We supply machine builders who sell small routers to model makers and workshops. They want a bare three-axis benchtop CNC router with a moving gantry. They add their own table, spindle, guard and control box. Their customers cut wood, plastics and light alloys indoors, so chips and fine dust fall on everything.

A builder must be able to fix a table anywhere along the frame without drilling it, and to fit a clamp for a spindle with a 43 mm collar. The gantry must be adjustable until it is square to the bed. Worn parts must be replaceable with hand tools. If power fails, the spindle must not sink into the work.

The control box exists. It drives three two-phase stepping motors at 36 V and 2.8 A a phase, reads three home switches at 24 V, and connects through one 25-pole D-sub plug. No mains may reach the machine, except by the spindle's own lead.

| Need | Target or limit |
|---|---|
| Yearly volume | 100 |
| Travel along the bed / across / vertical | at least 600 / 420 / 80 mm |
| Clear height under the gantry, above the frame's top | at least 100 mm |
| Speed, horizontal / vertical | at least 35 / 15 mm/s |
| Movement per full motor step | at most 0.02 mm |
| Spindle with clamp | 2.5 kg |
| Cutting force, horizontal, at the level of the spindle's mounting | 50 N |
| Width × length × height, without loose cables | at most 750 × 1,100 × 760 mm |
| Mass, without table, spindle and control box | at most 40 kg |

The designer's answer:

**What the cut and a stall ask for**

The cut is only 50 N. The harder case is a stall, when a motor pushes with all it has. I take 0.9 N m from rest and 0.5 N m at speed from a NEMA 23 motor, a 3 mm lead and 33 % efficiency for thread, nut preload, belt and bearings:

- running thrust: 2π × 0.5 / 0.003 × 0.33 = 345 N
- stall thrust: 2π × 0.9 / 0.003 × 0.33 = 622 N

The running thrust is almost seven times the cut. The screws' bearings are sized for 622 N; nuts, ball blocks and joints must still be checked against it.

**Four choices that set the layout**

| Question | Alternative | Why it loses | Taken |
|---|---|---|---|
| What moves the axes | Toothed belt on 18 teeth of 5 mm | 90 mm / 200 steps = 0.45 mm a step | Tr12x3 screws: 3 / 200 = 0.015 mm |
| | Ball screw | The slide's weight can turn it, so it needs a brake | Trapezoidal thread |
| Pushing the gantry | One screw in the middle | A cut 210 mm off centre twists the gantry with 50 × 0.21 = 10.5 N m, and only a 76 mm carriage on each side resists | Two screws 285 mm apart, tied by a belt |
| Cross rails | Both on the beam's front | Its slots are 45 mm apart and a carriage is 80 mm wide | One on top, one underneath |
| Cross motor | In line beyond the right cheek | Shaft and motor would stick out 21 + 56 = 77 mm beyond the screw's bearing, and sweep along the machine's side with the gantry | Behind the beam, under a cover |

The control box has three motor outputs, so one motor drives both long screws. The tie belt also stops one side from losing steps on its own.

**A frame that takes any table**

Frame and beam are slotted aluminium profile, 45 × 90 mm. The slots on top take a table anywhere. Those in the sides carry rails, bearings and motor plate, so the long beams need no row of drilled holes. The opening is 470 × 850 mm, with a 45 × 45 mm cross member at mid-length.

The long rails sit on the outer faces of the side beams, 122.5 mm above the floor. The long screws lie at the same height, so their thrust does not tip the carriages. The nuts stand on a cross plate that passes under the frame and joins the two cheeks.

**Guides that keep their preload**

All three axes use aluminium rails with two hardened 8 mm shafts, and ball blocks under 10 mm plates. One block lies against a milled ledge. Two M4 set screws push the other, and they stay in reach for later adjustment.

- **Vertical:** two carriages 93 mm apart, the lower one 101 mm above the slide's foot. With 50 N at the foot it carries 50 × 194 / 93 = 104 N.
- **Cross:** the shafts of the two rails are 106 mm apart. With the slide fully down, the cut loads the lower rail with 50 × 177 / 106 = 83 N.
- **Long:** with the slide fully up, the foot is 231.5 mm above the rails. With the head midway across, each carriage then resists 50 × 0.2315 / 2 = 5.8 N m. At a side stop the nearer one takes up to 50 × 0.2315 × 523 / 576 = 10.5 N m.

Back plate and rear plate join the two cross carriages into a box round the beam. A stall at the foot puts 622 × 194 / 93 = 1,298 N on the lower vertical carriage; the ball blocks' rating must cover that before release.

**Screws held at one end**

Each screw is fixed at one end by a double-row angular contact bearing, with a static rating of 2.6 kN against 622 N. The far journals of the long and cross screws slide in 608 bearings, so warmth does not bow them. The vertical screw hangs free.

- **Buckling:** the long screw's core is 8.5 mm and its longest loaded length is 757 mm. With hinged ends it holds π² × 210,000 × 256 / 757² = 926 N, so one screw could take the whole stall.
- **Whirl:** over 830 mm between bearings the first critical speed is about 1,500 rpm. 40 mm/s needs 800 rpm.
- **Nut:** bought acetal nuts with a garter spring take up play. At 50 N and 40 mm/s I estimate 0.03 MPa m/s. The full 345 N is not a load for hours of running.

**Motors, belts and squaring**

| Axis | Needed | Available at speed |
|---|---|---|
| Long, cross | 50 N plus friction | 345 N |
| Vertical | about 38 N for slide and spindle, plus the plunge | 345 N |

All stages are 1:1 on T5 belts, 16 mm wide. The vertical motor stands 107.5 mm behind its screw. In line, its 0.7 kg would hang 103 mm ahead of the beam's centre; here it stands almost over it.

An idler tensions the tie belt without moving the screws. To square the gantry, slacken it, loosen one screw's front flange and move that screw by a tooth: 3 / 18 = 0.17 mm. For the rest, its nut block can shift 0.25 mm each way in its screw holes.

**Where the spindle bolts on**

The slide's foot has four M5 threads 24 mm apart and two 4 mm pin holes 48 mm apart. One M5 in each edge, 50 mm higher, takes a gusset of the clamp. A stall at the level of the frame's top, 71 mm below the foot, gives 622 × 0.071 = 44 N m, or 440 N on each gusset screw.

**Pieces for a hundred machines a year**

This volume does not repay moulds or casting patterns. Shapes are therefore mostly flat plates, sawn lengths, round parts and simple folds.

| Pieces | Material | Process |
|---|---|---|
| Posts, beams, cross member | Aluminium 6063-T6 profile | Saw, drill, tap |
| Cheeks, slide, head bracket, all plates but the cross plate, bearing cap, nut blocks | Aluminium 6061-T6 | Mill; edge holes in jigs |
| Cross plate | Aluminium 6061-T6 flat bar | Saw, slot, drill, ream, tap |
| Bearing flanges, rings | Aluminium 6061-T6 | Turn; flanges milled to an oval |
| Collars | Steel 11SMnPb30 | Turn, ream, zinc plate |
| Spacers, pillars | Aluminium 6061-T6 bar | Drill, part off; tap the pillars |
| Wipers; beam shims | Acetal; stainless 304 | Laser |
| Cover, junction box, lid | Aluminium 5052-H32, 1.5 mm | Laser; cover and box folded |
| Lid gasket | Foam | Laser |
| Cable clamp | PETG | Print |
| Switch angle | Aluminium 6063-T6 angle | Saw, drill, tap |
| Junction board | FR4 | Circuit board |

Rails, ball blocks, bearings, screws, nuts, motors, pulleys, belts, feet, switches and connectors are bought.

**One plug, and cables that can be replaced**

The 25-pole socket sits in a junction box behind the right rear post. A board inside passes the motor leads on, fuses the switch supply and shows each switch on a lamp. The long cables have a plug at both ends and are laid into their clips; only the head's two short leads must be threaded through a hole, plug first. The gantry's cables are clamped on the right cheek and trail on the floor.

**Building and servicing it**

1. Square the frame on trestles, then fit the long rails with their carriages.
2. Fit the long screws, belts and motor.
3. Build beam, cross rails and left cheek on the bench, and set them on the left carriage.
4. Measure the gap at the right, shim the beam's end and fit the right cheek. Slots in cross plate and cover follow the shims.
5. Fit cross plate, vertical axis, electrics, cover and feet.

The long screws end 3.5 mm short of the rear beam, so the motor belt can be changed there.

**Check against the brief**

| Target | Verdict |
|---|---|
| 100 a year | Met: no piece made for this machine needs a mould or casting pattern |
| Travel | Met: 685 / 470 / 93 mm |
| Clear height | Met with the slide raised: 112 mm, under the back plate |
| Speed | To be tested: laid out for 40 / 20 mm/s |
| Step | Met: 0.015 mm |
| Spindle of 2.5 kg, cut of 50 N | Met for thrust; nuts, ball blocks and joints to be checked, stiffness to be tested |
| Size | Met: 676 × 978 × 688 mm; the head plate makes it 708 mm wide when the carriage stands at its right stop |
| Mass | Met by estimate: about 34 kg; to be weighed |
| No sinking without power | To be tested: the thread holds itself if its friction is above 3 × cos 15° / (π × 10.5) = 0.09; if it slips, the vertical screw needs a friction brake, as the control box has no output for an electric one |
| Table, spindle clamp, 25-pole plug, squaring | Met: top slots, threads and pin holes in the slide's foot, junction box, tie belt with nut blocks |
| Worn parts changed with hand tools | Met: ball blocks, bearings, nuts, belts and wipers come free with keys and spanners |
| No mains on the machine | Met: 36 V and 24 V only |
| Chips and fine dust | Not met yet: screws and wipers need the changes below |

These weak spots stay open:

- The screws have no bellows, and the wipers clear the rails by 0.4 mm. Fine dust gets in, so the screws need regular cleaning. Bellows and wipers with a touching lip must be added.
- There are no encoders. After a stall the machine must be homed again. The control box reads only home switches, so the operating instructions must say this.
- Cables on the floor can be caught and must be kept clear. They need a drag chain beside the frame, which isn't in the model yet.
- A long cutter reaches below the spindle's mounting and raises the loads given above for the vertical and cross guides. Its greatest length must be agreed with the buyer and the loads worked out for it.

design.py (build123d, millimetres) builds the pieces and their assembly, and ends with product, the parts list, where each made piece names the folder of its shop programs. Its other words: bodies: what moves as one, the first standing still; joins: how the copies of a body hold; joints: a tree, each at 0 in the pose drawn; stops: copies that meet at the end of a range; couples: gears, screws, belts and cables; cables: drawn only; order: each copy with the way it comes from, and how far; show: about six seconds of the product at work; in_place: wound, tied or threaded where it sits; yearly: how many are made in a year; spec: the ratings, loads, sizes and flows of such a product; drives: what moves each axis; tools: tool points with their payload. Part 1 of 3:

FILE: design.py
"""Benchtop CNC router with a moving gantry. Machine axes: X along the bed (y), Y across it (x), Z up."""
import math

from build123d import *


# ---------------------------------------------------------------- standard sizes
PITCH = {3: 0.5, 4: 0.7, 5: 0.8, 6: 1.0, 8: 1.25}
CORE = {3: 2.5, 4: 3.3, 5: 4.2, 6: 5.0, 8: 6.8}
CLEAR = {3: 3.4, 4: 4.5, 5: 5.5, 6: 6.6, 8: 9.0}
KEY = {3: 2.5, 4: 3, 5: 4, 6: 5, 8: 6}
SMALL_KEY = {3: 2, 4: 2.5, 5: 3, 6: 4, 8: 5}
CAP_HEAD = {3: 5.5, 4: 7, 5: 8.5, 6: 10}
BUTTON_HEAD = {3: (5.7, 1.65), 4: (7.6, 2.2), 5: (9.5, 2.75), 6: (10.5, 3.3), 8: (14, 4.4)}
COUNTERBORE = {4: (8, 4.4), 5: (10, 5.4), 6: (11, 6.5)}
COUNTERSINK = 11.2  # ISO 10642 M5
THREAD_DEPTH = {3: 8, 4: 10, 5: 13, 8: 24}
DRILL_DEPTH = {3: 10, 4: 12.5, 5: 15, 8: 28}
FLANGED_HEAD = (11.8, 1)  # ISO 7380-2 M5
PLATE = 10
LEAD_IN = 0.5
DOWEL_D, DOWEL_L, DOWEL_DEPTH = 4, 16, 8  # ISO 2338
DOWEL_PRESS, DOWEL_SLIP, DOWEL_SLOT = 3.97, 4.03, 4.1  # where it stays, in the piece that it locates, and at the cross plate's right end
DOWEL_BLIND = (6.5, 7)  # reamed and drilled depth in the hidden face of a plate
SLIP = 0.03

# ---------------------------------------------------------------- profile, 45 mm series with slots of 8
CELL = 45
HALF = CELL / 2
EDGE_R = 1.5
SLOT_W, LIP = 8.2, 3.5
CHAMBER_W, SLOT_DEPTH = 17, 15
WALL, WEB = 1.8, 1.8
ACCESS_D = 7  # for the connectors' key
SLOT_NUT, SLOT_NUT_LEAF = (20, 13, 6), (6, 0.4)
CONNECTOR_T = 2

# ---------------------------------------------------------------- frame
OPENING, SIDE_L, POST_L, FOOT_H = 470, 850, 130, 60
TOP = FOOT_H + POST_L
SLOT_HI, SLOT_LO = TOP - HALF, TOP - CELL - HALF
SIDE_X, END_Y = OPENING / 2 + HALF, SIDE_L / 2 + HALF
CAP_T = 4
FOOT_D, FOOT_DISC_H, FOOT_STEM_TOP = 45, 17, 80

# ---------------------------------------------------------------- twin-shaft guides
RAIL_W, RAIL_H = 34, 14
SHAFT_D, SHAFT_Y, SHAFT_Z = 8, 16, 8
RAIL_PITCH = 157
BUFFER_D, BUFFER_H = 20, 9
BLOCK_L, BLOCK_CAP_L, BLOCK_Y, BLOCK_Z = 42, 7, (17.7, 34), (1, 15)
BLOCK_SCREW_X, BLOCK_SCREW_Y = 12, 27
LEDGE_H, ADJUST_GAP = 10, 0.5  # one block lies against a milled ledge; two set screws behind the other preload both onto the shafts
ADJUSTER_X, ADJUSTER_Z = [-15, 15], 9.5
BLOCK_SCREWS = [(a * BLOCK_SCREW_X, b * BLOCK_SCREW_Y) for b in (1, -1) for a in (1, -1)]
CARRIAGE_L, CARRIAGE_W = 76, 80
GUIDE_H = BLOCK_Z[1] + PLATE
DIAMOND_R = 23
DIAMOND = [(DIAMOND_R, 0), (0, DIAMOND_R), (-DIAMOND_R, 0), (0, -DIAMOND_R)]
CARRIAGE_DOWELS = [(-31, 0), (31, 0)]
WIPER_T, WIPER_GAP, WIPER_SCREW_Y = 2, 0.4, 14
FLAG_AT = 22  # along the carriage plate's edge
X_RAIL_L, Y_RAIL_L, Z_RAIL_L = 830, 600, 290
X_RAIL_SCREWS, X_BUFFERS = [k * RAIL_PITCH for k in (-1.5, -0.5, 0.5, 1.5)], [-2.5 * RAIL_PITCH, 2.5 * RAIL_PITCH]
Y_RAIL_SCREWS, Y_BUFFERS = X_RAIL_SCREWS, [-285, 285]
Z_RAIL_SCREWS, Z_BUFFERS = [-65, 35, 133], [-135]
STOP_GAP = BUFFER_D / 2 + CARRIAGE_L / 2 + WIPER_T

# ---------------------------------------------------------------- drives
MOTOR_W, MOTOR_L, MOTOR_FLANGE_T, MOTOR_SHIELDS = 56.4, 56, 5, (11, 12)  # NEMA 23
MOTOR_PILOT, MOTOR_SHAFT = (38.1, 1.6), (6.35, 21, 0.5)  # NEMA 23
MOTOR_BOLTS = [(a * 47.14 / 2, b * 47.14 / 2) for a in (1, -1) for b in (1, -1)]
SPACER_D, SPACER_BORE, SPACER_L = 10, 5.3, 30
BELT_PITCH, BELT_W, BELT_T, BELT_TOOTH = 5, 16, 1, 1.2  # T5
TEETH, PULLEY_D, PULLEY_FLANGE_D, PULLEY_HUB, PULLEY_L = 18, 27.8, 32, (20, 6), 27
PULLEY_GAP = 2
BELT_AT = (PULLEY_HUB[1] + PULLEY_L - BELT_W) / 2
MOTOR_BELT, TIE_BELT, Y_BELT = 305, 660, 220
MOTOR_SPAN, TIE_SPAN, Y_SPAN = [(belt - TEETH * BELT_PITCH) / 2 for belt in (MOTOR_BELT, TIE_BELT, Y_BELT)]
TENSION = 2  # travel of a screw in its slot, for belts and for the width of the gantry
SCREW_D, LEAD = 12, 3  # Tr12x3, ISO 2904; drawn plain at its major diameter
IDLER_D, IDLER_W, IDLER_AT, IDLER_PUSH = 30, 20, 60, 5  # from the left screw, and into the tie belt's lower run, which it stretches to about 55 N
IDLER_DROP = PULLEY_D / 2 + BELT_T + IDLER_D / 2 - IDLER_PUSH
IDLER_PLATE, IDLER_TRAVEL = (20, 48, 13), 9  # width, length and its reach above the screw
JOURNAL_D, JOURNAL_FLAT = 8, (0.5, 5)  # under the thread's core, so that the nut goes over it; a flat for each pulley's set screw
# Each screw is fixed at one end: a lock nut draws collars and inner ring against the end of its thread. At the other end the X and Y screws' journals slide in a 608, and the Z screw is free.
LOCK_NUT, LOCK_PITCH, LOCK_L, LOCK_THREAD = (13, 4), 1, 5, 6.5  # ISO 4035 M8x1; the journal's length from the nut's face, and its thread
BEARING_D, BEARING_W, INNER_RING_D = 22, 7, 12.5  # 608, sealed
BALL_ROW = (15.5, 4)
THRUST_W, SEAL_SINK = 11, 0.5  # 30/8, double row, angular contact, sealed; static rating 2.6 kN
FLANGE_W, FLANGE_EAR_R, FLANGE_T = 46, 8, 6
HUB_D, SHOULDER_D, SHOULDER_T = 42, 19, 5.5
FLANGE_BOLTS = [(28, 0), (-28, 0)]
BEARING_TOP, THRUST_TOP = SHOULDER_T + BEARING_W, SHOULDER_T + THRUST_W
RING_D, RING_PITCH, RING_T, RING_RELIEF = 36, 1, 5.5, (36.4, 2)  # M36x1
RING_PINS, RING_PIN_D, RING_PIN_DEPTH = [(14, 0), (-14, 0)], 3, 3  # for a pin spanner
COLLAR_D, COLLAR_L, NOSE_D, NOSE_L = 17, 6.5, 12, 1
NUT_D, NUT_L, NUT_FLANGE, NUT_PLAY = 20, 40, (33, 4), 0.1
NUT_FINGERS, NUT_SLIT, NUT_SPRING = (18, 26), 1.5, (17.2, 2.2, 5)  # diameter and length; the spring's ring, its coil and its distance from the end
NUT_BOLTS = [(a * 6, b * 11.5) for a in (1, -1) for b in (1, -1)]
NUT_BLOCK_W, NUT_BLOCK_H, NUT_HEIGHT = 40, 40, 22.5
NUT_BLOCK_SCREWS = [(a * 14, b * 14) for a in (1, -1) for b in (1, -1)]

# ---------------------------------------------------------------- X drive and gantry
GANTRY_Y = 333
X_TRAVEL = [X_BUFFERS[0] + STOP_GAP - GANTRY_Y, X_BUFFERS[1] - STOP_GAP - GANTRY_Y]
X_SCREW_L = SIDE_L - 4  # 3.5 short of the rear beam, so that a belt can be changed
X_SCREW_Y = SHOULDER_T - LOCK_L - SIDE_L / 2
TIE_Y = THRUST_TOP + COLLAR_L + PULLEY_L - SIDE_L / 2
X_MOTOR_X = -TIE_SPAN / 2 + MOTOR_SPAN
MOTOR_PLATE, MOTOR_PLATE_DROP, MOTOR_PLATE_SINK = (84, 86, 20), 30, 4.5
MOTOR_PLATE_BOLTS = [(a * 34, z) for z in (0, CELL) for a in (1, -1)]
X_MOTOR_Y = SIDE_L / 2 - MOTOR_PLATE[2] - SPACER_L
X_JOURNALS = (LOCK_L + THRUST_W + PULLEY_L + 2 * COLLAR_L, 46)  # front and rear
X_FLATS = [y - X_SCREW_Y for y in (TIE_Y - PULLEY_HUB[1] / 2, X_MOTOR_Y + PULLEY_GAP + PULLEY_HUB[1] / 2)]
CHEEK_X = OPENING / 2 + CELL + GUIDE_H
CHEEK_FOOT_W, CHEEK_HEAD_W, CHEEK_H, CHEEK_HEAD_H, CHEEK_HOLLOW_R, CHEEK_R = 100, 185, 390, 158, 75, 4
CHEEK_Z0 = SLOT_LO - NUT_HEIGHT - SPACER_L
CHEEK_Z1 = CHEEK_Z0 + CHEEK_H
CHEEK_REAR = CHEEK_HEAD_W - CHEEK_FOOT_W / 2
CHEEK_FOOT_SCREWS, CHEEK_DOWEL = [-38, 0, 38], 19
BEAM_Y, BEAM_Z = GANTRY_Y + 23, 385
BEAM_BOLTS = [(BEAM_Y - GANTRY_Y, BEAM_Z + s * HALF - SLOT_LO) for s in (1, -1)]
GANTRY_W = 2 * (CHEEK_X + PLATE)
SHIM_T = 0.5  # one at each end of the beam; up to two more or fewer make the gantry as wide as its frame
BEAM_L = 2 * (CHEEK_X - SHIM_T)
SLEEVE, SLEEVE_OUT, SLEEVE_SEAT = (10, 8.4, 12), 5, 6  # hollow dowels round the beam's screws
CROSS_L = GANTRY_W + 4
CROSS_SCREWS = [(s * (CHEEK_X + PLATE / 2), y) for s in (-1, 1) for y in CHEEK_FOOT_SCREWS]
CROSS_DOWELS = [(s * (CHEEK_X + PLATE / 2), -CHEEK_DOWEL) for s in (-1, 1)]
CROSS_LEGS = [(s * TIE_SPAN / 2 + x, y) for s in (-1, 1) for x, y in NUT_BLOCK_SCREWS]
SHEET = 1.5
COVER_FRONT, COVER_DROP, COVER_HOLE = -7, 153, 3.6
COVER_SLOT = 2 * SHIM_T  # travel of each screw in its slot, which takes up the shims of the beam and lies under the head
COVER_TOP_SCREW, COVER_REAR_SCREWS = 8, [25, 135]

# ---------------------------------------------------------------- Y carriage and drive
HEAD_X = 16
Y_TRAVEL = [Y_BUFFERS[0] + STOP_GAP - HEAD_X, Y_BUFFERS[1] - STOP_GAP - HEAD_X]
Y_PLATE_FRONT, Y_PLATE_REAR = 48, 36
Y_PLATE_Z = CELL + GUIDE_H - PLATE / 2
Y_FRONT_SCREW_X, Y_REAR_SCREW_X, Y_DOWEL_X = 30, 20, [-20, 20]
Y_PLATE_CLEAR = 5.8  # coarse, so that the lower Y plate finds its distance from the dowelled upper one
REAR_PLATE_H = 2 * (CELL + GUIDE_H + 2)
REAR_PLATE_SCREWS = [(a * Y_REAR_SCREW_X, b * Y_PLATE_Z) for a in (1, -1) for b in (1, -1)]
Y_SCREW_Y, Y_SCREW_Z = BEAM_Y + Y_PLATE_REAR + PLATE + NUT_HEIGHT, 365
REAR_PLATE_NUT_SCREWS = [(x, y + Y_SCREW_Z - BEAM_Z) for x, y in NUT_BLOCK_SCREWS]
REAR_PLATE_ADJUSTERS = [(x, s * (CELL + ADJUSTER_Z)) for s in (1, -1) for x in ADJUSTER_X]
Y_SCREW_X = -(CHEEK_X + PLATE + THRUST_TOP + COLLAR_L + LOCK_L)
Y_SCREW_L, Y_JOURNALS = 673, (LOCK_L + THRUST_W + 2 * COLLAR_L, 55)  # left and right
Y_PULLEY_X = CHEEK_X - SPACER_L + PULLEY_GAP
Y_FLATS = [Y_PULLEY_X + PULLEY_HUB[1] / 2 - Y_SCREW_X]
Y_LEAN = 6  # of the belt from upright
Y_MOTOR_Y = Y_SCREW_Y + Y_SPAN * math.sin(math.radians(Y_LEAN))  # under the cover
Y_MOTOR_Z = Y_SCREW_Z + Y_SPAN * math.cos(math.radians(Y_LEAN))
CHEEK_SCREW_AT = (Y_SCREW_Y - GANTRY_Y, Y_SCREW_Z - SLOT_LO)
CHEEK_FLANGE_BOLTS = [(CHEEK_SCREW_AT[0], CHEEK_SCREW_AT[1] + r) for r, _ in FLANGE_BOLTS]
CHEEK_MOTOR_SLOTS = [(Y_MOTOR_Y - GANTRY_Y + x, Y_MOTOR_Z - SLOT_LO + y) for x, y in MOTOR_BOLTS]

# ---------------------------------------------------------------- Z head
HEAD_W = 90
BACK_Z0 = 302
BACK_Z1, BACK_MID = BACK_Z0 + Z_RAIL_L, BACK_Z0 + Z_RAIL_L / 2
BACK_Y = BEAM_Y - Y_PLATE_FRONT
Z_RAIL_Y = BACK_Y - PLATE
BACK_SCREWS = [(a * Y_FRONT_SCREW_X, BEAM_Z + b * Y_PLATE_Z - BACK_MID) for a in (1, -1) for b in (1, -1)]
BACK_DOWELS = [(x, BEAM_Z + Y_PLATE_Z - BACK_MID) for x in Y_DOWEL_X]
BRACKET_X, BRACKET_L, BRACKET_H, BRACKET_TIP, BRACKET_FOOT = 28, 55, 47, 20, 22
BRACKET_FRONT_SCREWS, BRACKET_TOP_SCREWS = [17, 35], [25, 45]
BACK_BRACKET_SCREWS = [(BRACKET_X, Z_RAIL_L / 2 - drop) for drop in BRACKET_FRONT_SCREWS]
BACK_TOP_SCREWS = [17, 38]
SLIDE_Z0, SLIDE_L, Z_CARRIAGES = 335, 235, [101, 194]
SLIDE_Y = Z_RAIL_Y - GUIDE_H
SLIDE_SCREWS = [(x, z + y) for z in Z_CARRIAGES for x, y in DIAMOND]
SLIDE_DOWELS = [(0, z + x) for z, (x, _) in zip(Z_CARRIAGES, CARRIAGE_DOWELS)]
# The clamp of a 43 mm collar spindle goes under the slide's foot on two pins and four M5; its two gussets, screwed to the slide's edges, keep it from nodding
TOOL_SCREW_X, TOOL_DOWEL_X, TOOL_GUSSET_Z = [-36, -12, 12, 36], [-24, 24], 50
Z_NUT_Z, Z_NUT_BOLT_Y, Z_NUT_BOLTS, Z_NUT_BLOCK_Y, Z_NUT_BLOCK_L = 425, 15, [-12, 12], (-19, 21), 44
Z_SCREW_X, Z_SCREW_Y = HEAD_X + HEAD_W / 2 + NUT_HEIGHT, SLIDE_Y - PLATE / 2 - Z_NUT_BOLT_Y
Z_MOTOR_Z = BACK_Z1 + PLATE + SPACER_L
Z_PULLEY_Z = Z_MOTOR_Z - PULLEY_GAP
Z_SCREW_L, Z_JOURNALS, Z_FLATS = 320, (X_JOURNALS[0], 0), [LOCK_L + PULLEY_HUB[1] / 2]
HEAD_SEAT = Z_PULLEY_Z - PULLEY_L - COLLAR_L - BACK_Z1  # the Z bearing's depth in the head plate
BEARING_CAP_T, CAP_PINCH = 9, 0.2  # the cap bears on the outer ring, even on the narrowest, and stays this far off the plate
CAP_SEAT = THRUST_W - HEAD_SEAT - CAP_PINCH
BUMPER, BUMPER_X = (10, 3), -29
Z_TRAVEL = [BACK_MID + Z_BUFFERS[0] + STOP_GAP - SLIDE_Z0 - Z_CARRIAGES[0], BACK_Z1 - BUMPER[1] - SLIDE_Z0 - SLIDE_L]
# The head plate's sizes count from the Z screw.
HEAD_LEFT, HEAD_TONGUE, HEAD_RIGHT, HEAD_FRONT, HEAD_REAR = -35, -58, 62, -37, 143
HEAD_STEP = Z_RAIL_Y - Z_SCREW_Y - 3
HEAD_SCREWS = [*[(HEAD_X + x - Z_SCREW_X, BACK_Y - PLATE / 2 - Z_SCREW_Y) for x in BACK_TOP_SCREWS],
               *[(HEAD_X + BRACKET_X - Z_SCREW_X, BACK_Y + y - Z_SCREW_Y) for y in BRACKET_TOP_SCREWS]]
HEAD_FLANGE_BOLTS = [(0, r) for r, _ in FLANGE_BOLTS]
HEAD_MOTOR_SLOTS = [(x, MOTOR_SPAN + y) for x, y in MOTOR_BOLTS]
HEAD_SOCKET, SOCKET_THREAD = (-45, 123), (16, 1.5)  # M16x1.5

# ---------------------------------------------------------------- switches, cables and junction box
SWITCH = (50, 26, 12)  # from its sensing end, from its sensing edge, thick
SWITCH_HOLES, SWITCH_HOLE_Y, SWITCH_SPOT, SWITCH_GAP = [29, 44], 18, 8, 1.3
FLAG_WASHER = (17, 6.4, 3)  # DIN 7349 M6
FLAG_SLEEVE, Y_FLAG_REACH = (8, 5.3, 8), 25
X_SWITCH_AT = (OPENING / 2 - BUTTON_HEAD[6][1] - FLAG_WASHER[2] - SWITCH_GAP, GANTRY_Y + 11, SLOT_LO + SWITCH_SPOT)
Y_SWITCH_AT = (-CHEEK_X, BEAM_Y + Y_PLATE_REAR + PLATE / 2 - SWITCH_SPOT, CHEEK_Z1 - 2 - SWITCH[1])
Z_SWITCH_AT = (HEAD_X + HEAD_W / 2, SLIDE_Y + PLATE / 2 + CAP_HEAD[5] / 2 + SWITCH_GAP, BACK_Z1 - 16)
CHEEK_SWITCH_SCREWS = [(Y_SWITCH_AT[1] + d - GANTRY_Y, Y_SWITCH_AT[2] + SWITCH_HOLE_Y - SLOT_LO) for d in SWITCH_HOLES]
BACK_SWITCH_SCREWS = [Z_SWITCH_AT[2] - d - BACK_MID for d in SWITCH_HOLES]
Y_FLAG_Z = Y_SWITCH_AT[2] - SWITCH_GAP - CAP_HEAD[5] / 2 - BEAM_Z
ANGLE, ANGLE_T, ANGLE_L = (20, 40), 4, 24
ANGLE_AT = (X_SWITCH_AT[0] - SWITCH_HOLE_Y, X_SWITCH_AT[1] + SWITCH[2], CHEEK_Z0)
ANGLE_FOOT_SCREWS = [(-6, 12), (6, 12)]
ANGLE_SWITCH_SCREWS = [X_SWITCH_AT[2] - d - CHEEK_Z0 for d in SWITCH_HOLES]
CROSS_ANGLE_SCREWS = [(ANGLE_AT[0] + x, GANTRY_Y - ANGLE_AT[1] - y) for x, y in ANGLE_FOOT_SCREWS]
SWITCH_SOCKET_X, SWITCH_SOCKET, SENSOR_PLUG = 40, (8, 7), (10, 17, 20, 12.5)  # M8x1; the angled plug's diameter, height, reach and its cable's height
Z_PLUG_L = 32  # the Z switch's plug is straight, so that it passes the head socket's hole
MOTOR_SOCKET, MOTOR_SOCKET_AT, LEAD_PLUG_L = (10, 10, 8), -2, 8
HEAD_CABLE_D, MOTOR_CABLE_D, SWITCH_CABLE_D, EARTH_WIRE_D = 7.8, 6.2, 3.5, 2  # 8 x 0.5, 5 x 0.5, 3 x 0.14 and 0.5 mm2
CLAMP, CLAMP_AT, CLAMP_BOLTS = (56, 14, 12), (10, 65), [(-22, 0), (22, 0)]
CLAMP_WAYS = [(-12, HEAD_CABLE_D), (-2, MOTOR_CABLE_D), (6, SWITCH_CABLE_D), (13, SWITCH_CABLE_D)]
CHEEK_CLAMP_SCREWS = [(CLAMP_AT[0] + x, CLAMP_AT[1]) for x, _ in CLAMP_BOLTS]
CLAMP_SQUEEZE = 0.5
CHEEK_CLIP, CROSS_CLIP, MOTOR_PLATE_CLIP, CLIP_REACH = (53, 318), (272, -36), -20, 10
CHEEK_INNER_CLIPS = [(109, 202), (55, 188)]  # for the cables of the Y motor and the Y switch
CHEEK_EARTH, MOTOR_PLATE_EARTH, LUG_T, LUG_REACH = (123, 262), 20, 0.8, 14
SLOT_COVER_L = 540
BOARD_X, BOARD_Y, BOARD_T, BOARD_Z, BOARD_HOLE = (-78, 66), (-28, 34), 1.6, 8, 3.2
STANDOFF_D, PILLAR_L = 4.2, 25
GASKET_W, GASKET_T, GASKET_SQUEEZE = 6, 3, 1
BOX, BOX_AT = (160, 80, BOARD_Z + BOARD_T + PILLAR_L - GASKET_T + GASKET_SQUEEZE), (245, 132)  # behind the right rear post
CORNER_GAP, CORNER_RELIEF, CORNER_BEAD = 0.2, 4, 4  # the walls meet at the corners above a bend relief, and a bead seals both
EARTH_WASHER = (11, 6.4, 0.7)  # DIN 6798 A M6
BOX_BOLTS = [(x, SLOT_LO - BOX_AT[1]) for x in (40, BOX_AT[0] - SIDE_X - CELL)]  # into the beam and into the post
PORTS, PORT_SIZES, PORT_Z = [-52, -26, 0, 26, 52], [12, 8, 16, 8, 12], 15  # round sockets for Y motor, X switch, head, Y switch and X motor
PORT_PLAY, PORT_OUT, PORT_IN, PORT_PLUG_L = 0.3, 12, 7, {8: 35, 12: 44, 16: 52}
BOARD_HOLES = [(-39, -23), (39, -23), (-56, 29), (56, 29)]
DSUB_Y, DSUB_FLANGE, DSUB_WINDOW = 3, (53, 12.5), (40.6, 9.8)  # D-sub 25, IEC 60807-3
DSUB_BOLTS, DSUB_PEG, JACK_HOLE = 47.04, 9.12, 3.2
DSUB_PROUD = BOX[0] / 2 - SHEET + BOARD_X[0]  # from the board's edge to the wall
PLUG_Y = -16
VH_PITCH, VH_HOLE, VH_ROW = 3.96, 1.7, PLUG_Y + 19  # JST VH
XH_PITCH = 2.5  # JST XH
LEDS, PIPE_D, PIPE_L = [(-18, 7.5), (16, 7.5), (34, 7.5)], 3, 23  # one for each home switch

UP, DOWN, RIGHT, LEFT, REAR, FRONT = (0, 0, 1), (0, 0, -1), (1, 0, 0), (-1, 0, 0), (0, 1, 0), (0, -1, 0)
ON = (Align.CENTER, Align.CENTER, Align.MIN)
UNDER = (Align.CENTER, Align.CENTER, Align.MAX)


def at(origin, z=UP, x=None):
    return Plane(origin=origin, x_dir=x, z_dir=z).location


def on_top(points, z=PLATE):
    return Locations(*[(x, y, z) for x, y in points])


def tap(d, places):
    """Blind tapped holes; each place's z points out of the metal."""
    with Locations(*places):
        Cylinder(d / 2, THREAD_DEPTH[d], align=UNDER, mode=Mode.SUBTRACT)
        Cylinder(CORE[d] / 2, DRILL_DEPTH[d], align=UNDER, mode=Mode.SUBTRACT)


def blind_dowel_holes(places):
    with Locations(*places):
        Cylinder(DOWEL_SLIP / 2, DOWEL_BLIND[0], align=UNDER, mode=Mode.SUBTRACT)
        Cylinder(DOWEL_D / 2 - 0.1, DOWEL_BLIND[1], align=UNDER, mode=Mode.SUBTRACT)


def edge_dowel_holes(places, d=DOWEL_PRESS):
    with Locations(*places):
        Cylinder(d / 2, DOWEL_DEPTH + 1, align=UNDER, mode=Mode.SUBTRACT)


def turned(points):
    """The half section through (radius, z) points, to be revolved about Z."""
    with BuildSketch(Plane.XZ) as half:
        Polygon(*points, align=None)
    return half.sketch


def rounded(corners):
    """A plate's outline through (x, y, radius) corners."""
    with BuildSketch() as outline:
        Polygon(*[(x, y) for x, y, _ in corners], align=None)
        for x, y, radius in corners:
            if radius:
                fillet(outline.vertices().sort_by_distance((x, y, 0))[0], radius)
    return outline.sketch


def hexagon(across_flats, z=0):
    with BuildSketch(Plane.XY.offset(z)) as sketch:
        RegularPolygon(across_flats / 2, 6, major_radius=False)
    return sketch.sketch


# ================================================================ frame
def profile_section(cells):
    """45 x 45, or 90 (x) x 45 (y) with a cavity between its two cores."""
    lip, floor, side, rib = HALF - LIP, HALF - SLOT_DEPTH, CHAMBER_W / 2, WEB / math.sqrt(2)
    half_slot = [(HALF + 1, SLOT_W / 2), (lip, SLOT_W / 2), (lip, side), (side + rib, side), (floor, floor - rib)]
    slot = [*half_slot, *[(x, -y) for x, y in reversed(half_slot)]]
    corner = HALF - WALL - side - WEB
    centres = [(k - (cells - 1) / 2) * CELL for k in range(cells)]
    with BuildSketch() as section:
        RectangleRounded(cells * CELL, CELL, EDGE_R)
        with Locations(*[Location((x, 0), turn) for x in centres for turn in (90, 270)], Location((centres[-1], 0), 0), Location((centres[0], 0), 180)):
            Polygon(*slot, align=None, mode=Mode.SUBTRACT)
        with Locations(*[(x, 0) for x in centres]):
            Circle(CORE[8] / 2, mode=Mode.SUBTRACT)
        with GridLocations(cells * CELL - 2 * WALL - corner, CELL - 2 * WALL - corner, 2, 2):
            RectangleRounded(corner, corner, 1.5, mode=Mode.SUBTRACT)
        if cells == 2:
            quarter = [(HALF - floor, floor - rib), (HALF - side - WEB, side + WEB - rib), (HALF - side - WEB, HALF - WALL)]
            half = [*[(x, -y) for x, y in reversed(quarter)], *quarter]
            Polygon(*half, *[(-x, -y) for x, y in half], align=None, mode=Mode.SUBTRACT)
    return section.sketch


def core_ends(cells, length):
    return [at(((k - (cells - 1) / 2) * CELL, 0, s * length / 2), (0, 0, s)) for s in (1, -1) for k in range(cells)]


POST_ACCESS = [at(p, way) for z in (SLOT_LO - FOOT_H - POST_L / 2, SLOT_HI - FOOT_H - POST_L / 2)
               for p, way in (((-HALF, HALF, z), REAR), ((CELL, 0, z), RIGHT))]
POST_FOOT = at((-HALF, 0, -POST_L / 2), DOWN)
SIDE_ACCESS = at((HALF, HALF, 0), REAR)


def make_post():
    with BuildPart() as post:
        extrude(profile_section(2), POST_L / 2, both=True)
        with Locations(*POST_ACCESS):
            Hole(ACCESS_D / 2)
        tap(8, [POST_FOOT])
    return post.part


def make_side_beam():
    with BuildPart() as beam:
        extrude(profile_section(2), SIDE_L / 2, both=True)
        with Locations(SIDE_ACCESS):
            Hole(ACCESS_D / 2)
        tap(8, core_ends(2, SIDE_L))
    return beam.part


def tapped_profile(cells, length):
    with BuildPart() as beam:
        extrude(profile_section(cells), length / 2, both=True)
        tap(8, core_ends(cells, length))
    return beam.part


def make_end_beam():
    return tapped_profile(2, OPENING)


def make_cross_member():
    return tapped_profile(1, OPENING)


def make_gantry_beam():
    with BuildPart() as beam:
        add(tapped_profile(2, BEAM_L))
        with Locations(*core_ends(2, BEAM_L)):
            Cylinder((SLEEVE[0] + SLIP) / 2, SLEEVE_SEAT, align=UNDER, mode=Mode.SUBTRACT)
    return beam.part


def make_beam_shim():
    """It hangs on the sleeves of its cheek."""
    with BuildPart() as shim:
        with BuildSketch():
            RectangleRounded(CELL - 1, 2 * CELL - 1, EDGE_R)
            with GridLocations(0, CELL, 1, 2):
                Circle(SLEEVE[0] / 2 + 0.2, mode=Mode.SUBTRACT)
        extrude(amount=SHIM_T)
    return shim.part


def make_slot_cover():
    """Snaps behind the lips of the beam's slot and keeps the Y switch's cable in it."""
    leg, wall, barb, head = SLOT_W / 2 - 0.05, 0.6, 0.4, 0.6
    half = [(leg + 1.5, head), (leg + 1.5, 0), (leg, 0), (leg, -LIP), (leg + barb, -LIP - 0.2), (leg - 0.2, -LIP - 1.6), (leg - wall, -LIP - 1.6), (leg - wall, 0)]
    with BuildPart() as strip:
        with BuildSketch(Plane.YZ):
            Polygon(*half, *[(-y, z) for y, z in reversed(half)], align=None)
        extrude(amount=SLOT_COVER_L / 2, both=True)
    return strip.part


def make_connector():
    """Lies under the lips of one profile's slot; its tab keys into the slot of the profile that butts on it."""
    with BuildPart() as connector:
        with Locations((HALF - 17, 0, LIP)):
            Box(33, 16, CONNECTOR_T, align=ON)
        with Locations((HALF - 0.5 - CONNECTOR_T / 2, 0, LIP)):
            Box(CONNECTOR_T, SLOT_W - 0.3, LIP + 6, align=UNDER)
        Hole(4.2)
    return connector.part


def make_slot_nut():
    """Two spring leaves stand on the slot's floor and keep it where it is put, in upright slots too."""
    (width, thick), end, base = SLOT_NUT_LEAF, SLOT_NUT[0] / 2, -LIP - SLOT_NUT[2]
    with BuildPart() as nut:
        with Locations((0, 0, -LIP)):
            Box(*SLOT_NUT, align=UNDER)
            chamfer(nut.edges().filter_by(Axis.X).group_by(Axis.Z)[0], 2)
            Box(SLOT_NUT[0], SLOT_W - 0.4, 2, align=ON)
        Hole(3)
        with BuildSketch(Plane.XZ):
            Polygon((end / 2, base), (end - 1, -SLOT_DEPTH), (end, -SLOT_DEPTH), (end, thick - SLOT_DEPTH), (end - 1 + thick / 2, thick - SLOT_DEPTH), (end / 2 + thick, base), align=None)
            mirror(about=Plane.YZ)
        extrude(amount=width / 2, both=True)
    return nut.part


def make_post_cap():
    with BuildPart() as cap:
        with BuildSketch():
            RectangleRounded(2 * CELL, CELL, EDGE_R)
        extrude(amount=CAP_T)
        chamfer(cap.edges().group_by(Axis.Z)[-1], 0.8)
        with GridLocations(CELL, 0, 2, 1):
            Cylinder(CORE[8] / 2 + 0.02, 10, align=UNDER)
        chamfer(cap.edges().group_by(Axis.Z)[0], 0.8)
    return cap.part


def make_foot_disc():
    with BuildPart() as disc:
        revolve(turned([(0, 0), (FOOT_D / 2, 0), (FOOT_D / 2, 5), (17, 11), (9, FOOT_DISC_H), (0, FOOT_DISC_H)]), Axis.Z)
        fillet(disc.edges().filter_by(GeomType.CIRCLE).group_by(Axis.Z)[2], 20)
        with Locations((0, 0, FOOT_DISC_H - 4)):
            Sphere(6, mode=Mode.SUBTRACT)
    return disc.part


def make_foot_stem():
    with BuildPart() as stem:
        with Locations((0, 0, FOOT_DISC_H - 4)):
            Sphere(6)
            Cylinder(4, FOOT_STEM_TOP - FOOT_DISC_H + 4, align=ON)
        extrude(hexagon(12, FOOT_DISC_H + 3), 6)
    return stem.part


# ================================================================ guides
def rail(length, holes):
    with BuildPart() as carrier:
        with BuildSketch(Plane.YZ):
            with Locations((0, RAIL_H / 2)):
                RectangleRounded(RAIL_W, RAIL_H, 0.8)
            with Locations((SHAFT_Y, SHAFT_Z), (-SHAFT_Y, SHAFT_Z)):
                Circle(SHAFT_D / 2, mode=Mode.SUBTRACT)
        extrude(amount=length / 2, both=True)
        with on_top([(x, 0) for x in holes], RAIL_H):
            CounterBoreHole(CLEAR[6] / 2, COUNTERBORE[6][0] / 2, COUNTERBORE[6][1])
    return carrier.part


def rod(d, length, edge=0.8):
    with BuildPart() as bar:
        Cylinder(d / 2, length)
        chamfer(bar.edges().filter_by(GeomType.CIRCLE), edge)
    return bar.part


def ball_block_section(gap):
    with BuildSketch(Plane.YZ) as section:
        with Locations((sum(BLOCK_Y) / 2, sum(BLOCK_Z) / 2)):
            RectangleRounded(BLOCK_Y[1] - BLOCK_Y[0], BLOCK_Z[1] - BLOCK_Z[0], 1)
        with Locations((SHAFT_Y, SHAFT_Z)):
            Circle(SHAFT_D / 2 + gap, mode=Mode.SUBTRACT)
    return section.sketch


def make_ball_block():
    """Its preloaded balls are drawn as a groove that touches the shaft"""
    with BuildPart() as block:
        extrude(ball_block_section(0), BLOCK_L / 2, both=True)
        with on_top(BLOCK_SCREWS[:2], BLOCK_Z[1]):
            Hole(2, 10)
        with Locations(*RETURN_TUBES):
            Hole(RETURN_D / 2)
    return block.part


def make_ball_return():
    """The two end caps and the tubes that lead the balls back through the block."""
    with BuildPart() as caps:
        extrude(ball_block_section(0.2), BLOCK_L / 2 + BLOCK_CAP_L, both=True)
        Box(BLOCK_L, 3 * BLOCK_Y[1], 3 * BLOCK_Z[1], mode=Mode.SUBTRACT)
        with Locations(*RETURN_TUBES):
            Cylinder(RETURN_D / 2, BLOCK_L)
    return caps.part


RETURN_D, RETURN_TUBES = 3, [at((0, 22.5, SHAFT_Z + s * 4), RIGHT) for s in (1, -1)]
WIPER_HOLES = [at((a * CARRIAGE_L / 2, b * WIPER_SCREW_Y, PLATE / 2), (a, 0, 0)) for a in (1, -1) for b in (1, -1)]
CARRIAGE_FLAG_HOLE = at((FLAG_AT, -CARRIAGE_W / 2, PLATE / 2), FRONT)
Y_PLATE_HOLES = [*[at((s * Y_FRONT_SCREW_X, -Y_PLATE_FRONT, PLATE / 2), FRONT) for s in (1, -1)],
                 *[at((s * Y_REAR_SCREW_X, Y_PLATE_REAR, PLATE / 2), REAR) for s in (1, -1)]]
Y_DOWEL_HOLES = [at((x, -Y_PLATE_FRONT, PLATE / 2), FRONT) for x in Y_DOWEL_X]
ADJUSTER_HOLES = [at((x, CARRIAGE_W / 2, ADJUSTER_Z - BLOCK_Z[1]), REAR) for x in ADJUSTER_X]


def ledge(y0, y1):
    with Locations((0, (y0 + y1) / 2)):
        Box(BLOCK_L, y1 - y0, LEDGE_H, align=UNDER)


def make_carriage_plate():
    """The set screws stay in reach from the side, and push their block on as it wears."""
    with BuildPart() as plate:
        with BuildSketch():
            RectangleRounded(CARRIAGE_L, CARRIAGE_W, 2)
        extrude(amount=PLATE)
        ledge(-CARRIAGE_W / 2, -BLOCK_Y[1])
        ledge(BLOCK_Y[1] + ADJUST_GAP, CARRIAGE_W / 2)
        with Locations(*ADJUSTER_HOLES):
            Cylinder(2, CARRIAGE_W / 2 - BLOCK_Y[1], align=UNDER, mode=Mode.SUBTRACT)
        with on_top(BLOCK_SCREWS):
            CounterBoreHole(CLEAR[4] / 2, COUNTERBORE[4][0] / 2, COUNTERBORE[4][1])
        with on_top(DIAMOND):
            Hole(3)
        with on_top(CARRIAGE_DOWELS):
            Hole(DOWEL_PRESS / 2)
        tap(3, WIPER_HOLES)
        tap(5, [CARRIAGE_FLAG_HOLE])
    return plate.part


def make_y_plate():
    """The set screws for its rear block sit in the rear plate."""
    with BuildPart() as plate:
        with BuildSketch():
            with Locations((0, (Y_PLATE_REAR - Y_PLATE_FRONT) / 2)):
                RectangleRounded(CARRIAGE_L, Y_PLATE_FRONT + Y_PLATE_REAR, 1)
        extrude(amount=PLATE)
        ledge(-Y_PLATE_FRONT, -BLOCK_Y[1])
        with on_top(BLOCK_SCREWS):
            CounterBoreHole(CLEAR[4] / 2, COUNTERBORE[4][0] / 2, COUNTERBORE[4][1])
        tap(3, WIPER_HOLES)
        tap(5, Y_PLATE_HOLES)
        edge_dowel_holes(Y_DOWEL_HOLES)
    return plate.part


def make_wiper():
    side, top = RAIL_W / 2 + WIPER_GAP, RAIL_H + WIPER_GAP
    with BuildPart() as wiper:
        with BuildSketch():
            with Locations((0, (GUIDE_H - 1 + BLOCK_Z[0]) / 2)):
                RectangleRounded(2 * BLOCK_Y[1], GUIDE_H - 1 - BLOCK_Z[0], 2)
            Rectangle(2 * side, 2 * top, mode=Mode.SUBTRACT)
            with Locations((SHAFT_Y, SHAFT_Z), (-SHAFT_Y, SHAFT_Z)):
                Circle(SHAFT_D / 2 + WIPER_GAP, mode=Mode.SUBTRACT)
            with Locations(*[(s * WIPER_SCREW_Y, GUIDE_H - PLATE / 2) for s in (1, -1)]):
                Circle(CLEAR[3] / 2, mode=Mode.SUBTRACT)
        extrude(amount=WIPER_T)
    return wiper.part


def make_buffer_bush():
    """Stands in the rail's counterbore, under the rail's end screw, and carries the rubber."""
    bore, seat = COUNTERBORE[6][0] / 2, COUNTERBORE[6][1]
    with BuildPart() as bush:
        revolve(turned([(3.3, -seat), (bore - 0.1, -seat), (bore - 0.1, 0.2), (7, 0.2), (7, BUFFER_H), (bore, BUFFER_H), (bore, BUFFER_H - seat), (3.3, BUFFER_H - seat)]), Axis.Z)
    return bush.part


def ring(d, bore, height, z=0, edge=0):
    with BuildPart() as part:
        with Locations((0, 0, z)):
            Cylinder(d / 2, height, align=ON)
        if edge:
            chamfer(part.edges().filter_by(GeomType.CIRCLE), edge)
        Hole(bore / 2)
    return part.part


# ================================================================ bearings, nuts, pulleys and motors
def oval():
    reach = FLANGE_BOLTS[0][0]
    lean = math.asin((FLANGE_W / 2 - FLANGE_EAR_R) / reach)
    flank = [(x + r * math.sin(lean), r * math.cos(lean)) for x, r in ((reach, FLANGE_EAR_R), (0, FLANGE_W / 2))]
    with BuildSketch() as outline:
        Circle(FLANGE_W / 2)
        with Locations(*FLANGE_BOLTS):
            Circle(FLANGE_EAR_R)
        Polygon(*[(a * x, b * y) for a, b, order in ((1, 1, 1), (-1, 1, -1), (-1, -1, 1), (1, -1, -1)) for x, y in flank[::order]], align=None)
    return outline.sketch


def bearing_flange(top):
    """The bearing reaches up to top, and its ring is flush with the hub."""
    (relief_d, relief_w), mouth, height = RING_RELIEF, top - 1, top + RING_T
    with BuildPart() as flange:
        extrude(oval(), FLANGE_T)
        Cylinder(HUB_D / 2, height, align=ON)
        chamfer(flange.edges().group_by(Axis.Z)[-1], LEAD_IN)
        revolve(turned([(0, 0), (SHOULDER_D / 2, 0), (SHOULDER_D / 2, SHOULDER_T), (BEARING_D / 2, SHOULDER_T),
                        (BEARING_D / 2, mouth - LEAD_IN), (BEARING_D / 2 + LEAD_IN, mouth), (relief_d / 2, mouth),
                        (relief_d / 2, mouth + relief_w), (RING_D / 2, mouth + relief_w), (RING_D / 2, height), (0, height)]), Axis.Z, mode=Mode.SUBTRACT)
        with on_top(FLANGE_BOLTS, FLANGE_T):
            Hole(CLEAR[6] / 2)
    return flange.part


def make_flange():
    return bearing_flange(BEARING_TOP)


def make_thrust_flange():
    return bearing_flange(THRUST_TOP)


def make_bearing_cap():
    with BuildPart() as cap:
        extrude(oval(), BEARING_CAP_T)
        Hole(SHOULDER_D / 2)
        Cylinder(BEARING_D / 2, CAP_SEAT, align=ON, mode=Mode.SUBTRACT)
        with on_top(FLANGE_BOLTS, BEARING_CAP_T):
            Hole(CLEAR[6] / 2)
    return cap.part


def make_bearing_ring():
    with BuildPart() as part:
        Cylinder(RING_D / 2, RING_T, align=ON)
        chamfer(part.edges().filter_by(GeomType.CIRCLE), LEAD_IN)
        Hole(SHOULDER_D / 2)
        with on_top(RING_PINS, RING_T):
            Hole(RING_PIN_D / 2, RING_PIN_DEPTH)
    return part.part


def make_ball_row():
    """The balls are drawn as one ring"""
    with BuildPart() as row:
        with Locations((0, 0, BEARING_W / 2)):
            Torus(BALL_ROW[0] / 2, BALL_ROW[1] / 2)
    return row.part


def make_bearing_inner():
    with BuildPart() as inner:
        add(ring(INNER_RING_D, JOURNAL_D, BEARING_W))
        add(make_ball_row(), mode=Mode.SUBTRACT)
    return inner.part


def make_bearing_outer():
    with BuildPart() as outer:
        add(ring(BEARING_D, INNER_RING_D + 0.2, BEARING_W, edge=0.3))
        add(make_ball_row())
    return outer.part


def make_thrust_outer():
    """The outer ring with its seals, which stand back from its faces."""
    with BuildPart() as outer:
        add(ring(BEARING_D, SHOULDER_D, THRUST_W, edge=0.3))
        add(ring(SHOULDER_D, INNER_RING_D + 0.02, THRUST_W - 2 * SEAL_SINK, SEAL_SINK))
    return outer.part


def make_collar():
    """Its nose stands on z = 0. Its back takes the end of the screw's thread, which is no full shoulder."""
    with BuildPart() as collar:
        with Locations((0, 0, NOSE_L)):
            Cylinder(COLLAR_D / 2, COLLAR_L - NOSE_L, align=ON)
        chamfer(collar.edges().filter_by(GeomType.CIRCLE), LEAD_IN)
        Cylinder(NOSE_D / 2, NOSE_L, align=ON)
        Hole((JOURNAL_D + SLIP) / 2)
        chamfer(collar.edges().filter_by(GeomType.CIRCLE).filter_by(lambda e: e.radius < JOURNAL_D / 2 + 0.1), 0.3)
    return collar.part


def make_spacer():
    return ring(SPACER_D, SPACER_BORE, SPACER_L, edge=0.3)


def make_motor_pillar():
    with BuildPart() as pillar:
        add(ring(SPACER_D, CORE[5], SPACER_L, edge=0.3))
        with Locations(at((0, 0, 0), DOWN), at((0, 0, SPACER_L))):
            Cylinder(2.5, THREAD_DEPTH[5], align=UNDER, mode=Mode.SUBTRACT)
    return pillar.part


def screw_spindle(length, journals, flats):
    """A lead screw that stands on its fixed end; its flats look along +x."""
    (fixed, far), (depth, width) = journals, JOURNAL_FLAT
    with BuildPart() as screw:
        with Locations((0, 0, (length + fixed - far) / 2)):
            add(rod(SCREW_D, length - fixed - far, 0.3))
        with Locations((0, 0, length / 2)):
            add(rod(JOURNAL_D, length, 0.6))
        with Locations(*[(JOURNAL_D - depth, 0, z) for z in flats]):
            Box(JOURNAL_D, JOURNAL_D, width, mode=Mode.SUBTRACT)
    return screw.part


def make_nut_spring():
    ring_d, coil, rise = NUT_SPRING
    with BuildPart() as spring:
        with Locations((0, 0, rise - NUT_L)):
            Torus(ring_d / 2, coil / 2)
    return spring.part


def make_lead_nut():
    """Its flange stands on z = 0 and its body points down. A garter spring closes its three fingers into the thread, which takes up play and wear."""
    (flange_d, flange_t), (finger_d, finger_l), pilot = NUT_FLANGE, NUT_FINGERS, (NUT_D - NUT_PLAY) / 2
    root = finger_l - NUT_L
    with BuildPart() as nut:
        revolve(turned([(SCREW_D / 2, -NUT_L), (finger_d / 2, -NUT_L), (finger_d / 2, root), (pilot, root + 1), (pilot, 0),
                        (flange_d / 2, 0), (flange_d / 2, flange_t), (SCREW_D / 2, flange_t)]), Axis.Z)
        add(make_nut_spring(), mode=Mode.SUBTRACT)
        with Locations((0, 0, -NUT_L)), PolarLocations(finger_d / 2, 3):
            Box(finger_d / 2, NUT_SLIT, finger_l - 2, align=ON, mode=Mode.SUBTRACT)
        with on_top(NUT_BOLTS, flange_t):
            Hole(CLEAR[3] / 2, flange_t)
    return nut.part


NUT_BLOCK_HOLES = [at((x, NUT_BLOCK_H - NUT_HEIGHT, z - NUT_L / 2), REAR) for x, z in NUT_BLOCK_SCREWS]
Z_NUT_BLOCK_HOLES = [at((Z_NUT_BLOCK_L - NUT_HEIGHT, Z_NUT_BOLT_Y, z - NUT_L / 2), RIGHT) for z in Z_NUT_BOLTS]
NUT_FLANGE_HOLES, Z_NUT_FLANGE_HOLES = [Pos(x, y) for x, y in NUT_BOLTS], [Pos(y, x) for x, y in NUT_BOLTS]


def make_nut_block():
    """The nut's axis is z; the block stands on its -y face and is bolted through from the other."""
    with BuildPart() as block:
        with BuildSketch():
            with Locations((0, NUT_BLOCK_H / 2 - NUT_HEIGHT)):
                RectangleRounded(NUT_BLOCK_W, NUT_BLOCK_H, 1)
            Circle(NUT_D / 2, mode=Mode.SUBTRACT)
        extrude(amount=-NUT_L)
        with Locations(*NUT_BLOCK_HOLES):
            Hole(CLEAR[5] / 2)
        tap(3, NUT_FLANGE_HOLES)
    return block.part


def make_z_nut_block():
    with BuildPart() as block:
        with BuildSketch():
            with Locations((Z_NUT_BLOCK_L / 2 - NUT_HEIGHT, sum(Z_NUT_BLOCK_Y) / 2)):
                RectangleRounded(Z_NUT_BLOCK_L, Z_NUT_BLOCK_Y[1] - Z_NUT_BLOCK_Y[0], 1)
            Circle(NUT_D / 2, mode=Mode.SUBTRACT)
        extrude(amount=-NUT_L)
        with Locations(*Z_NUT_BLOCK_HOLES):
            Hole(CLEAR[5] / 2)
        tap(3, Z_NUT_FLANGE_HOLES)
    return block.part


def pulley(bore):
    hub_d, hub_l = PULLEY_HUB
    r = PULLEY_D / 2
    with BuildPart() as wheel:
        with BuildSketch(Plane.XY.offset(hub_l)):
            Circle(r)
            with PolarLocations(0, TEETH):
                Polygon((r + 0.1, 1.5), (r - 1.95, 0.6), (r - 1.95, -0.6), (r + 0.1, -1.5), align=None, mode=Mode.SUBTRACT)
        extrude(amount=PULLEY_L - hub_l)
        Cylinder(hub_d / 2, hub_l, align=ON)
        with Locations((0, 0, hub_l), (0, 0, PULLEY_L - 1)):
            Cylinder(PULLEY_FLANGE_D / 2, 1, align=ON)
        Hole(bore / 2)
        with Locations(*[at((x * hub_d / 2, y * hub_d / 2, hub_l / 2), (x, y, 0)) for x, y in ((1, 0), (0, 1))]):
            Cylinder(2, hub_d / 2, align=UNDER, mode=Mode.SUBTRACT)
    return wheel.part


def belt(span, *idlers):
    """Its teeth are drawn on the straight runs; round the pulleys its back lies on their tips"""
    wheels = [(Vector(0, 0), PULLEY_D / 2), *[(Vector(p), -IDLER_D / 2 - BELT_T) for p in idlers], (Vector(span, 0), PULLEY_D / 2)]
    runs = []
    for (a, ra), (b, rb) in zip(wheels, wheels[1:] + wheels[:1]):
        out = (b - a).normalized().rotate(Axis.Z, -math.degrees(math.acos((ra - rb) / (b - a).length)))
        runs.append((a + out * ra, b + out * rb, out))
    with BuildPart() as band:
        with BuildSketch():
            for back, mode in ((BELT_T, Mode.ADD), (0, Mode.SUBTRACT)):
                with BuildLine():
                    for (start, end, out), (onward, _, out_next) in zip(runs, runs[1:] + runs[:1]):
                        Line(start + out * back, end + out * back)
                        TangentArc(end + out * back, onward + out_next * back, tangent=end - start)
                make_face(mode=mode)
            for start, end, _ in runs:
                with Locations(at((start + end) / 2, UP, end - start)), GridLocations(BELT_PITCH, 0, int(((end - start).length - 16) // BELT_PITCH), 1):
                    Polygon((-1.5, -BELT_T / 2), (1.5, -BELT_T / 2), (0.9, BELT_TOOTH), (-0.9, BELT_TOOTH), align=None)
        extrude(amount=BELT_W)
    return band.part


IDLER_REACH = TIE_Y - BELT_AT - (BELT_W + IDLER_W) / 2 + SIDE_L / 2 - PLATE


def make_idler_plate():
    """Its origin lies on its screw; the slot lets it rise."""
    width, length, above = IDLER_PLATE
    with BuildPart() as plate:
        with BuildSketch():
            with Locations((0, above - length / 2)):
                RectangleRounded(width, length, 2)
            SlotCenterToCenter(IDLER_TRAVEL, CLEAR[6], rotation=90, mode=Mode.SUBTRACT)
        extrude(amount=PLATE)
        with on_top([(0, -IDLER_DROP)]):
            Hole(3)
    return plate.part


def make_idler_stud():
    with BuildPart() as stud:
        add(shank(6, PLATE - 1))
        extrude(hexagon(13), IDLER_REACH - 0.1)
        Cylinder(4, IDLER_REACH + IDLER_W + 0.1, align=ON)
        with Locations((0, 0, IDLER_REACH + IDLER_W + 0.1)):
            Cylinder(6, 1.5, align=ON)
    return stud.part


def motor_section(z):
    with BuildSketch(Plane.XY.offset(z)) as section:
        Rectangle(MOTOR_W, MOTOR_W)
        with Locations(*[(x * 1.1, y * 1.1) for x, y in MOTOR_BOLTS]):
            RectangleRounded(15, 15, 5, mode=Mode.SUBTRACT)
    return section.sketch

def make_motor_front():
    """The shaft points along +z from the flange's face."""
    with BuildPart() as shield:
        with BuildSketch():
            RectangleRounded(MOTOR_W, MOTOR_W, 4)
            with Locations(*MOTOR_BOLTS):
                Circle(2.6, mode=Mode.SUBTRACT)
        extrude(amount=-MOTOR_FLANGE_T)
        extrude(motor_section(-MOTOR_FLANGE_T), MOTOR_FLANGE_T - MOTOR_SHIELDS[0])
        Cylinder(MOTOR_PILOT[0] / 2, MOTOR_PILOT[1], align=ON)
        Hole(MOTOR_SHAFT[0] / 2 + 0.03)
    return shield.part


def make_motor_stator():
    with BuildPart() as stack:
        extrude(motor_section(-MOTOR_SHIELDS[0]), sum(MOTOR_SHIELDS) - MOTOR_L)
        Hole(17.6)
    return stack.part


def make_motor_rear():
    with BuildPart() as shield:
        extrude(motor_section(-MOTOR_L), MOTOR_SHIELDS[1])
        chamfer(shield.edges().group_by(Axis.Z)[0], 1)
        with Locations((0, 0, 2 - MOTOR_L)):
            Cylinder(5, 2, align=UNDER, mode=Mode.SUBTRACT)
        Hole(MOTOR_SHAFT[0] / 2 + 0.03)
    return shield.part


MOTOR_OUTLET = at((-MOTOR_W / 2, -MOTOR_SOCKET_AT, MOTOR_SHIELDS[1] / 2 - MOTOR_L), LEFT, FRONT)
LEAD_NOSE, LATCH, CATCH = (7, 7, 5), (4, 0.9), (4, 0.6)  # the plug's nose; the latch's width and thickness; the distance of the catch's back edge from the socket's mouth, and the catch's height


def make_motor_socket():
    """It lies flat on the motor's side and opens along +x."""
    with BuildPart() as socket:
        Box(*MOTOR_SOCKET, align=(Align.MAX, Align.CENTER, Align.MIN))
        with Locations((0, 0, MOTOR_SOCKET[2] / 2)):
            Box(*LEAD_NOSE, align=(Align.MAX, Align.CENTER, Align.CENTER), mode=Mode.SUBTRACT)
        with BuildSketch(Plane.XZ), Locations((-CATCH[0], MOTOR_SOCKET[2])):
            Polygon((0, 0), (3, 0), (0.5, CATCH[1]), (0, CATCH[1]), align=None)
        extrude(amount=LATCH[0] / 2, both=True)
    return socket.part


def make_lead_plug():
    top, hook = MOTOR_SOCKET[2], -CATCH[0] - 0.1
    under, over = top + CATCH[1] + 0.1, top + CATCH[1] + 0.1 + LATCH[1]
    with BuildPart() as plug:
        with Locations((0, 0, top / 2)):
            Box(LEAD_PLUG_L, top, top - 1, align=(Align.MIN, Align.CENTER, Align.CENTER))
            Box(*[v - 0.1 for v in LEAD_NOSE], align=(Align.MAX, Align.CENTER, Align.CENTER))
        with BuildSketch(Plane.XZ):
            Polygon((LEAD_PLUG_L, top - 1), (LEAD_PLUG_L, over), (hook - 2.5, over), (hook - 2.5, under), (hook - 0.5, top + 0.1), (hook, top + 0.1), (hook, under),
                    (LEAD_PLUG_L - 2, under), (LEAD_PLUG_L - 2, top - 1), align=None)
        extrude(amount=LATCH[0] / 2, both=True)
    return plug.part


def make_motor_rotor():
    d, length, flat = MOTOR_SHAFT
    with BuildPart() as rotor:
        with Locations((0, 0, length)):
            Cylinder(d / 2, length + MOTOR_L - 3, align=UNDER)
        chamfer(rotor.edges().filter_by(GeomType.CIRCLE), 0.4)
        with Locations((0, 0, -MOTOR_SHIELDS[0] - 0.1)):
            Cylinder(17.5, MOTOR_L - sum(MOTOR_SHIELDS) - 0.2, align=UNDER)
        with Locations((d - flat, 0, length)):
            Box(d, d, length - PULLEY_GAP, align=UNDER, mode=Mode.SUBTRACT)
    return rotor.part


MOTOR_PLATE_HOLES = [at((MOTOR_PLATE[0] / 2, y, MOTOR_PLATE[2] / 2), RIGHT, x) for y, x in ((MOTOR_PLATE_CLIP, REAR), (MOTOR_PLATE_EARTH, UP))]


def make_motor_plate():
    """Its origin lies under the motor's shaft, on the face that bears on the rear beam."""
    w, h, t = MOTOR_PLATE
    with BuildPart() as plate:
        with BuildSketch():
            with Locations((0, h / 2 - MOTOR_PLATE_DROP)):
                RectangleRounded(w, h, 2)
        extrude(amount=t)
        with on_top(MOTOR_BOLTS, t):
            Hole(2.5)
        with on_top(MOTOR_PLATE_BOLTS, t):
            CounterBoreHole(CLEAR[6] / 2, COUNTERBORE[6][0] / 2, MOTOR_PLATE_SINK)
        tap(4, MOTOR_PLATE_HOLES)
    return plate.part


# ================================================================ gantry
CHEEK_FOOT_HOLES = [at((x, CHEEK_Z0 - SLOT_LO, PLATE / 2), FRONT) for x in CHEEK_FOOT_SCREWS]
CHEEK_DOWEL_HOLE = at((CHEEK_DOWEL, CHEEK_Z0 - SLOT_LO, PLATE / 2), FRONT)
CHEEK_COVER_HOLES = [at((COVER_TOP_SCREW, CHEEK_Z1 - SLOT_LO, PLATE / 2), REAR),
                     *[at((CHEEK_REAR, CHEEK_Z1 - SLOT_LO - drop, PLATE / 2), RIGHT) for drop in COVER_REAR_SCREWS]]


def cheek():
    """What both cheeks share. The origin is the middle of the X carriage; x points to the rear and y up."""
    front, foot, top = -CHEEK_FOOT_W / 2, CHEEK_Z0 - SLOT_LO, CHEEK_Z1 - SLOT_LO
    with BuildPart() as plate:
        extrude(rounded([(front, foot, 0), (-front, foot, 0), (-front, top - CHEEK_HEAD_H, CHEEK_HOLLOW_R), (CHEEK_REAR, top - CHEEK_HEAD_H, CHEEK_R),
                         (CHEEK_REAR, top, CHEEK_R), (front, top, CHEEK_R)]), PLATE)
        with on_top(DIAMOND):
            Hole(CLEAR[6] / 2)
        with on_top(BEAM_BOLTS):
            Hole((SLEEVE[0] - SLIP) / 2)
        with on_top([CHEEK_SCREW_AT]):
            Hole(SHOULDER_D / 2)
        with on_top(CHEEK_FLANGE_BOLTS):
            Hole(3)
        tap(5, CHEEK_FOOT_HOLES)
        tap(3, CHEEK_COVER_HOLES)
        edge_dowel_holes([CHEEK_DOWEL_HOLE])
    return plate.part


def make_left_cheek():
    with BuildPart() as plate:
        add(cheek())
        blind_dowel_holes([Pos(x, y, PLATE) for x, y in CARRIAGE_DOWELS])
        with on_top(CHEEK_SWITCH_SCREWS):
            Hole(1.5)
    return plate.part


def make_right_cheek():
    with BuildPart() as plate:
        add(cheek())
        with BuildSketch(), Locations(*CHEEK_MOTOR_SLOTS):
            SlotCenterToCenter(TENSION, CLEAR[5], rotation=90)
        extrude(amount=PLATE, mode=Mode.SUBTRACT)
        blind_dowel_holes([at(p, DOWN) for p in CARRIAGE_DOWELS])
        with on_top([*CHEEK_CLAMP_SCREWS, CHEEK_CLIP, *CHEEK_INNER_CLIPS, CHEEK_EARTH]):
            Hole(2)
    return plate.part


def make_cross_plate():
    """Its underside is up; y points to the front. The slots take up the shims of the beam."""
    with BuildPart() as plate:
        with BuildSketch():
            Rectangle(CROSS_L, CHEEK_FOOT_W)
            with Locations(*CROSS_SCREWS):
                SlotCenterToCenter(TENSION, CLEAR[5], mode=Mode.SUBTRACT)
            with Locations(CROSS_DOWELS[1]):
                SlotCenterToCenter(TENSION, DOWEL_SLOT, mode=Mode.SUBTRACT)
        extrude(amount=PLATE)
        with on_top(CROSS_LEGS):
            Hole(CLEAR[5] / 2)
        with on_top(CROSS_DOWELS[:1]):
            Hole(DOWEL_SLIP / 2)
        with on_top([*CROSS_ANGLE_SCREWS, CROSS_CLIP]):
            Hole(2)
    return plate.part


def make_cover():
    """The origin lies over the cheeks' rear top corners, midway between them."""
    front = COVER_FRONT - CHEEK_REAR
    with BuildPart() as cover:
        with BuildSketch(Plane.YZ):
            add(rounded([(front, 0, 0), (0, 0, SHEET), (0, -COVER_DROP, 0), (SHEET, -COVER_DROP, 0), (SHEET, SHEET, 2 * SHEET), (front, SHEET, 0)]))
        extrude(amount=GANTRY_W / 2, both=True)
        with BuildSketch(*[Plane(place) for place in COVER_SCREWS]):
            SlotCenterToCenter(COVER_SLOT, COVER_HOLE)
        extrude(amount=-SHEET, mode=Mode.SUBTRACT)
    return cover.part


COVER_SCREWS = [*[at((s * (CHEEK_X + PLATE / 2), COVER_TOP_SCREW - CHEEK_REAR, SHEET)) for s in (1, -1)],
                *[at((s * (CHEEK_X + PLATE / 2), SHEET, -drop), REAR, RIGHT) for s in (1, -1) for drop in COVER_REAR_SCREWS]]
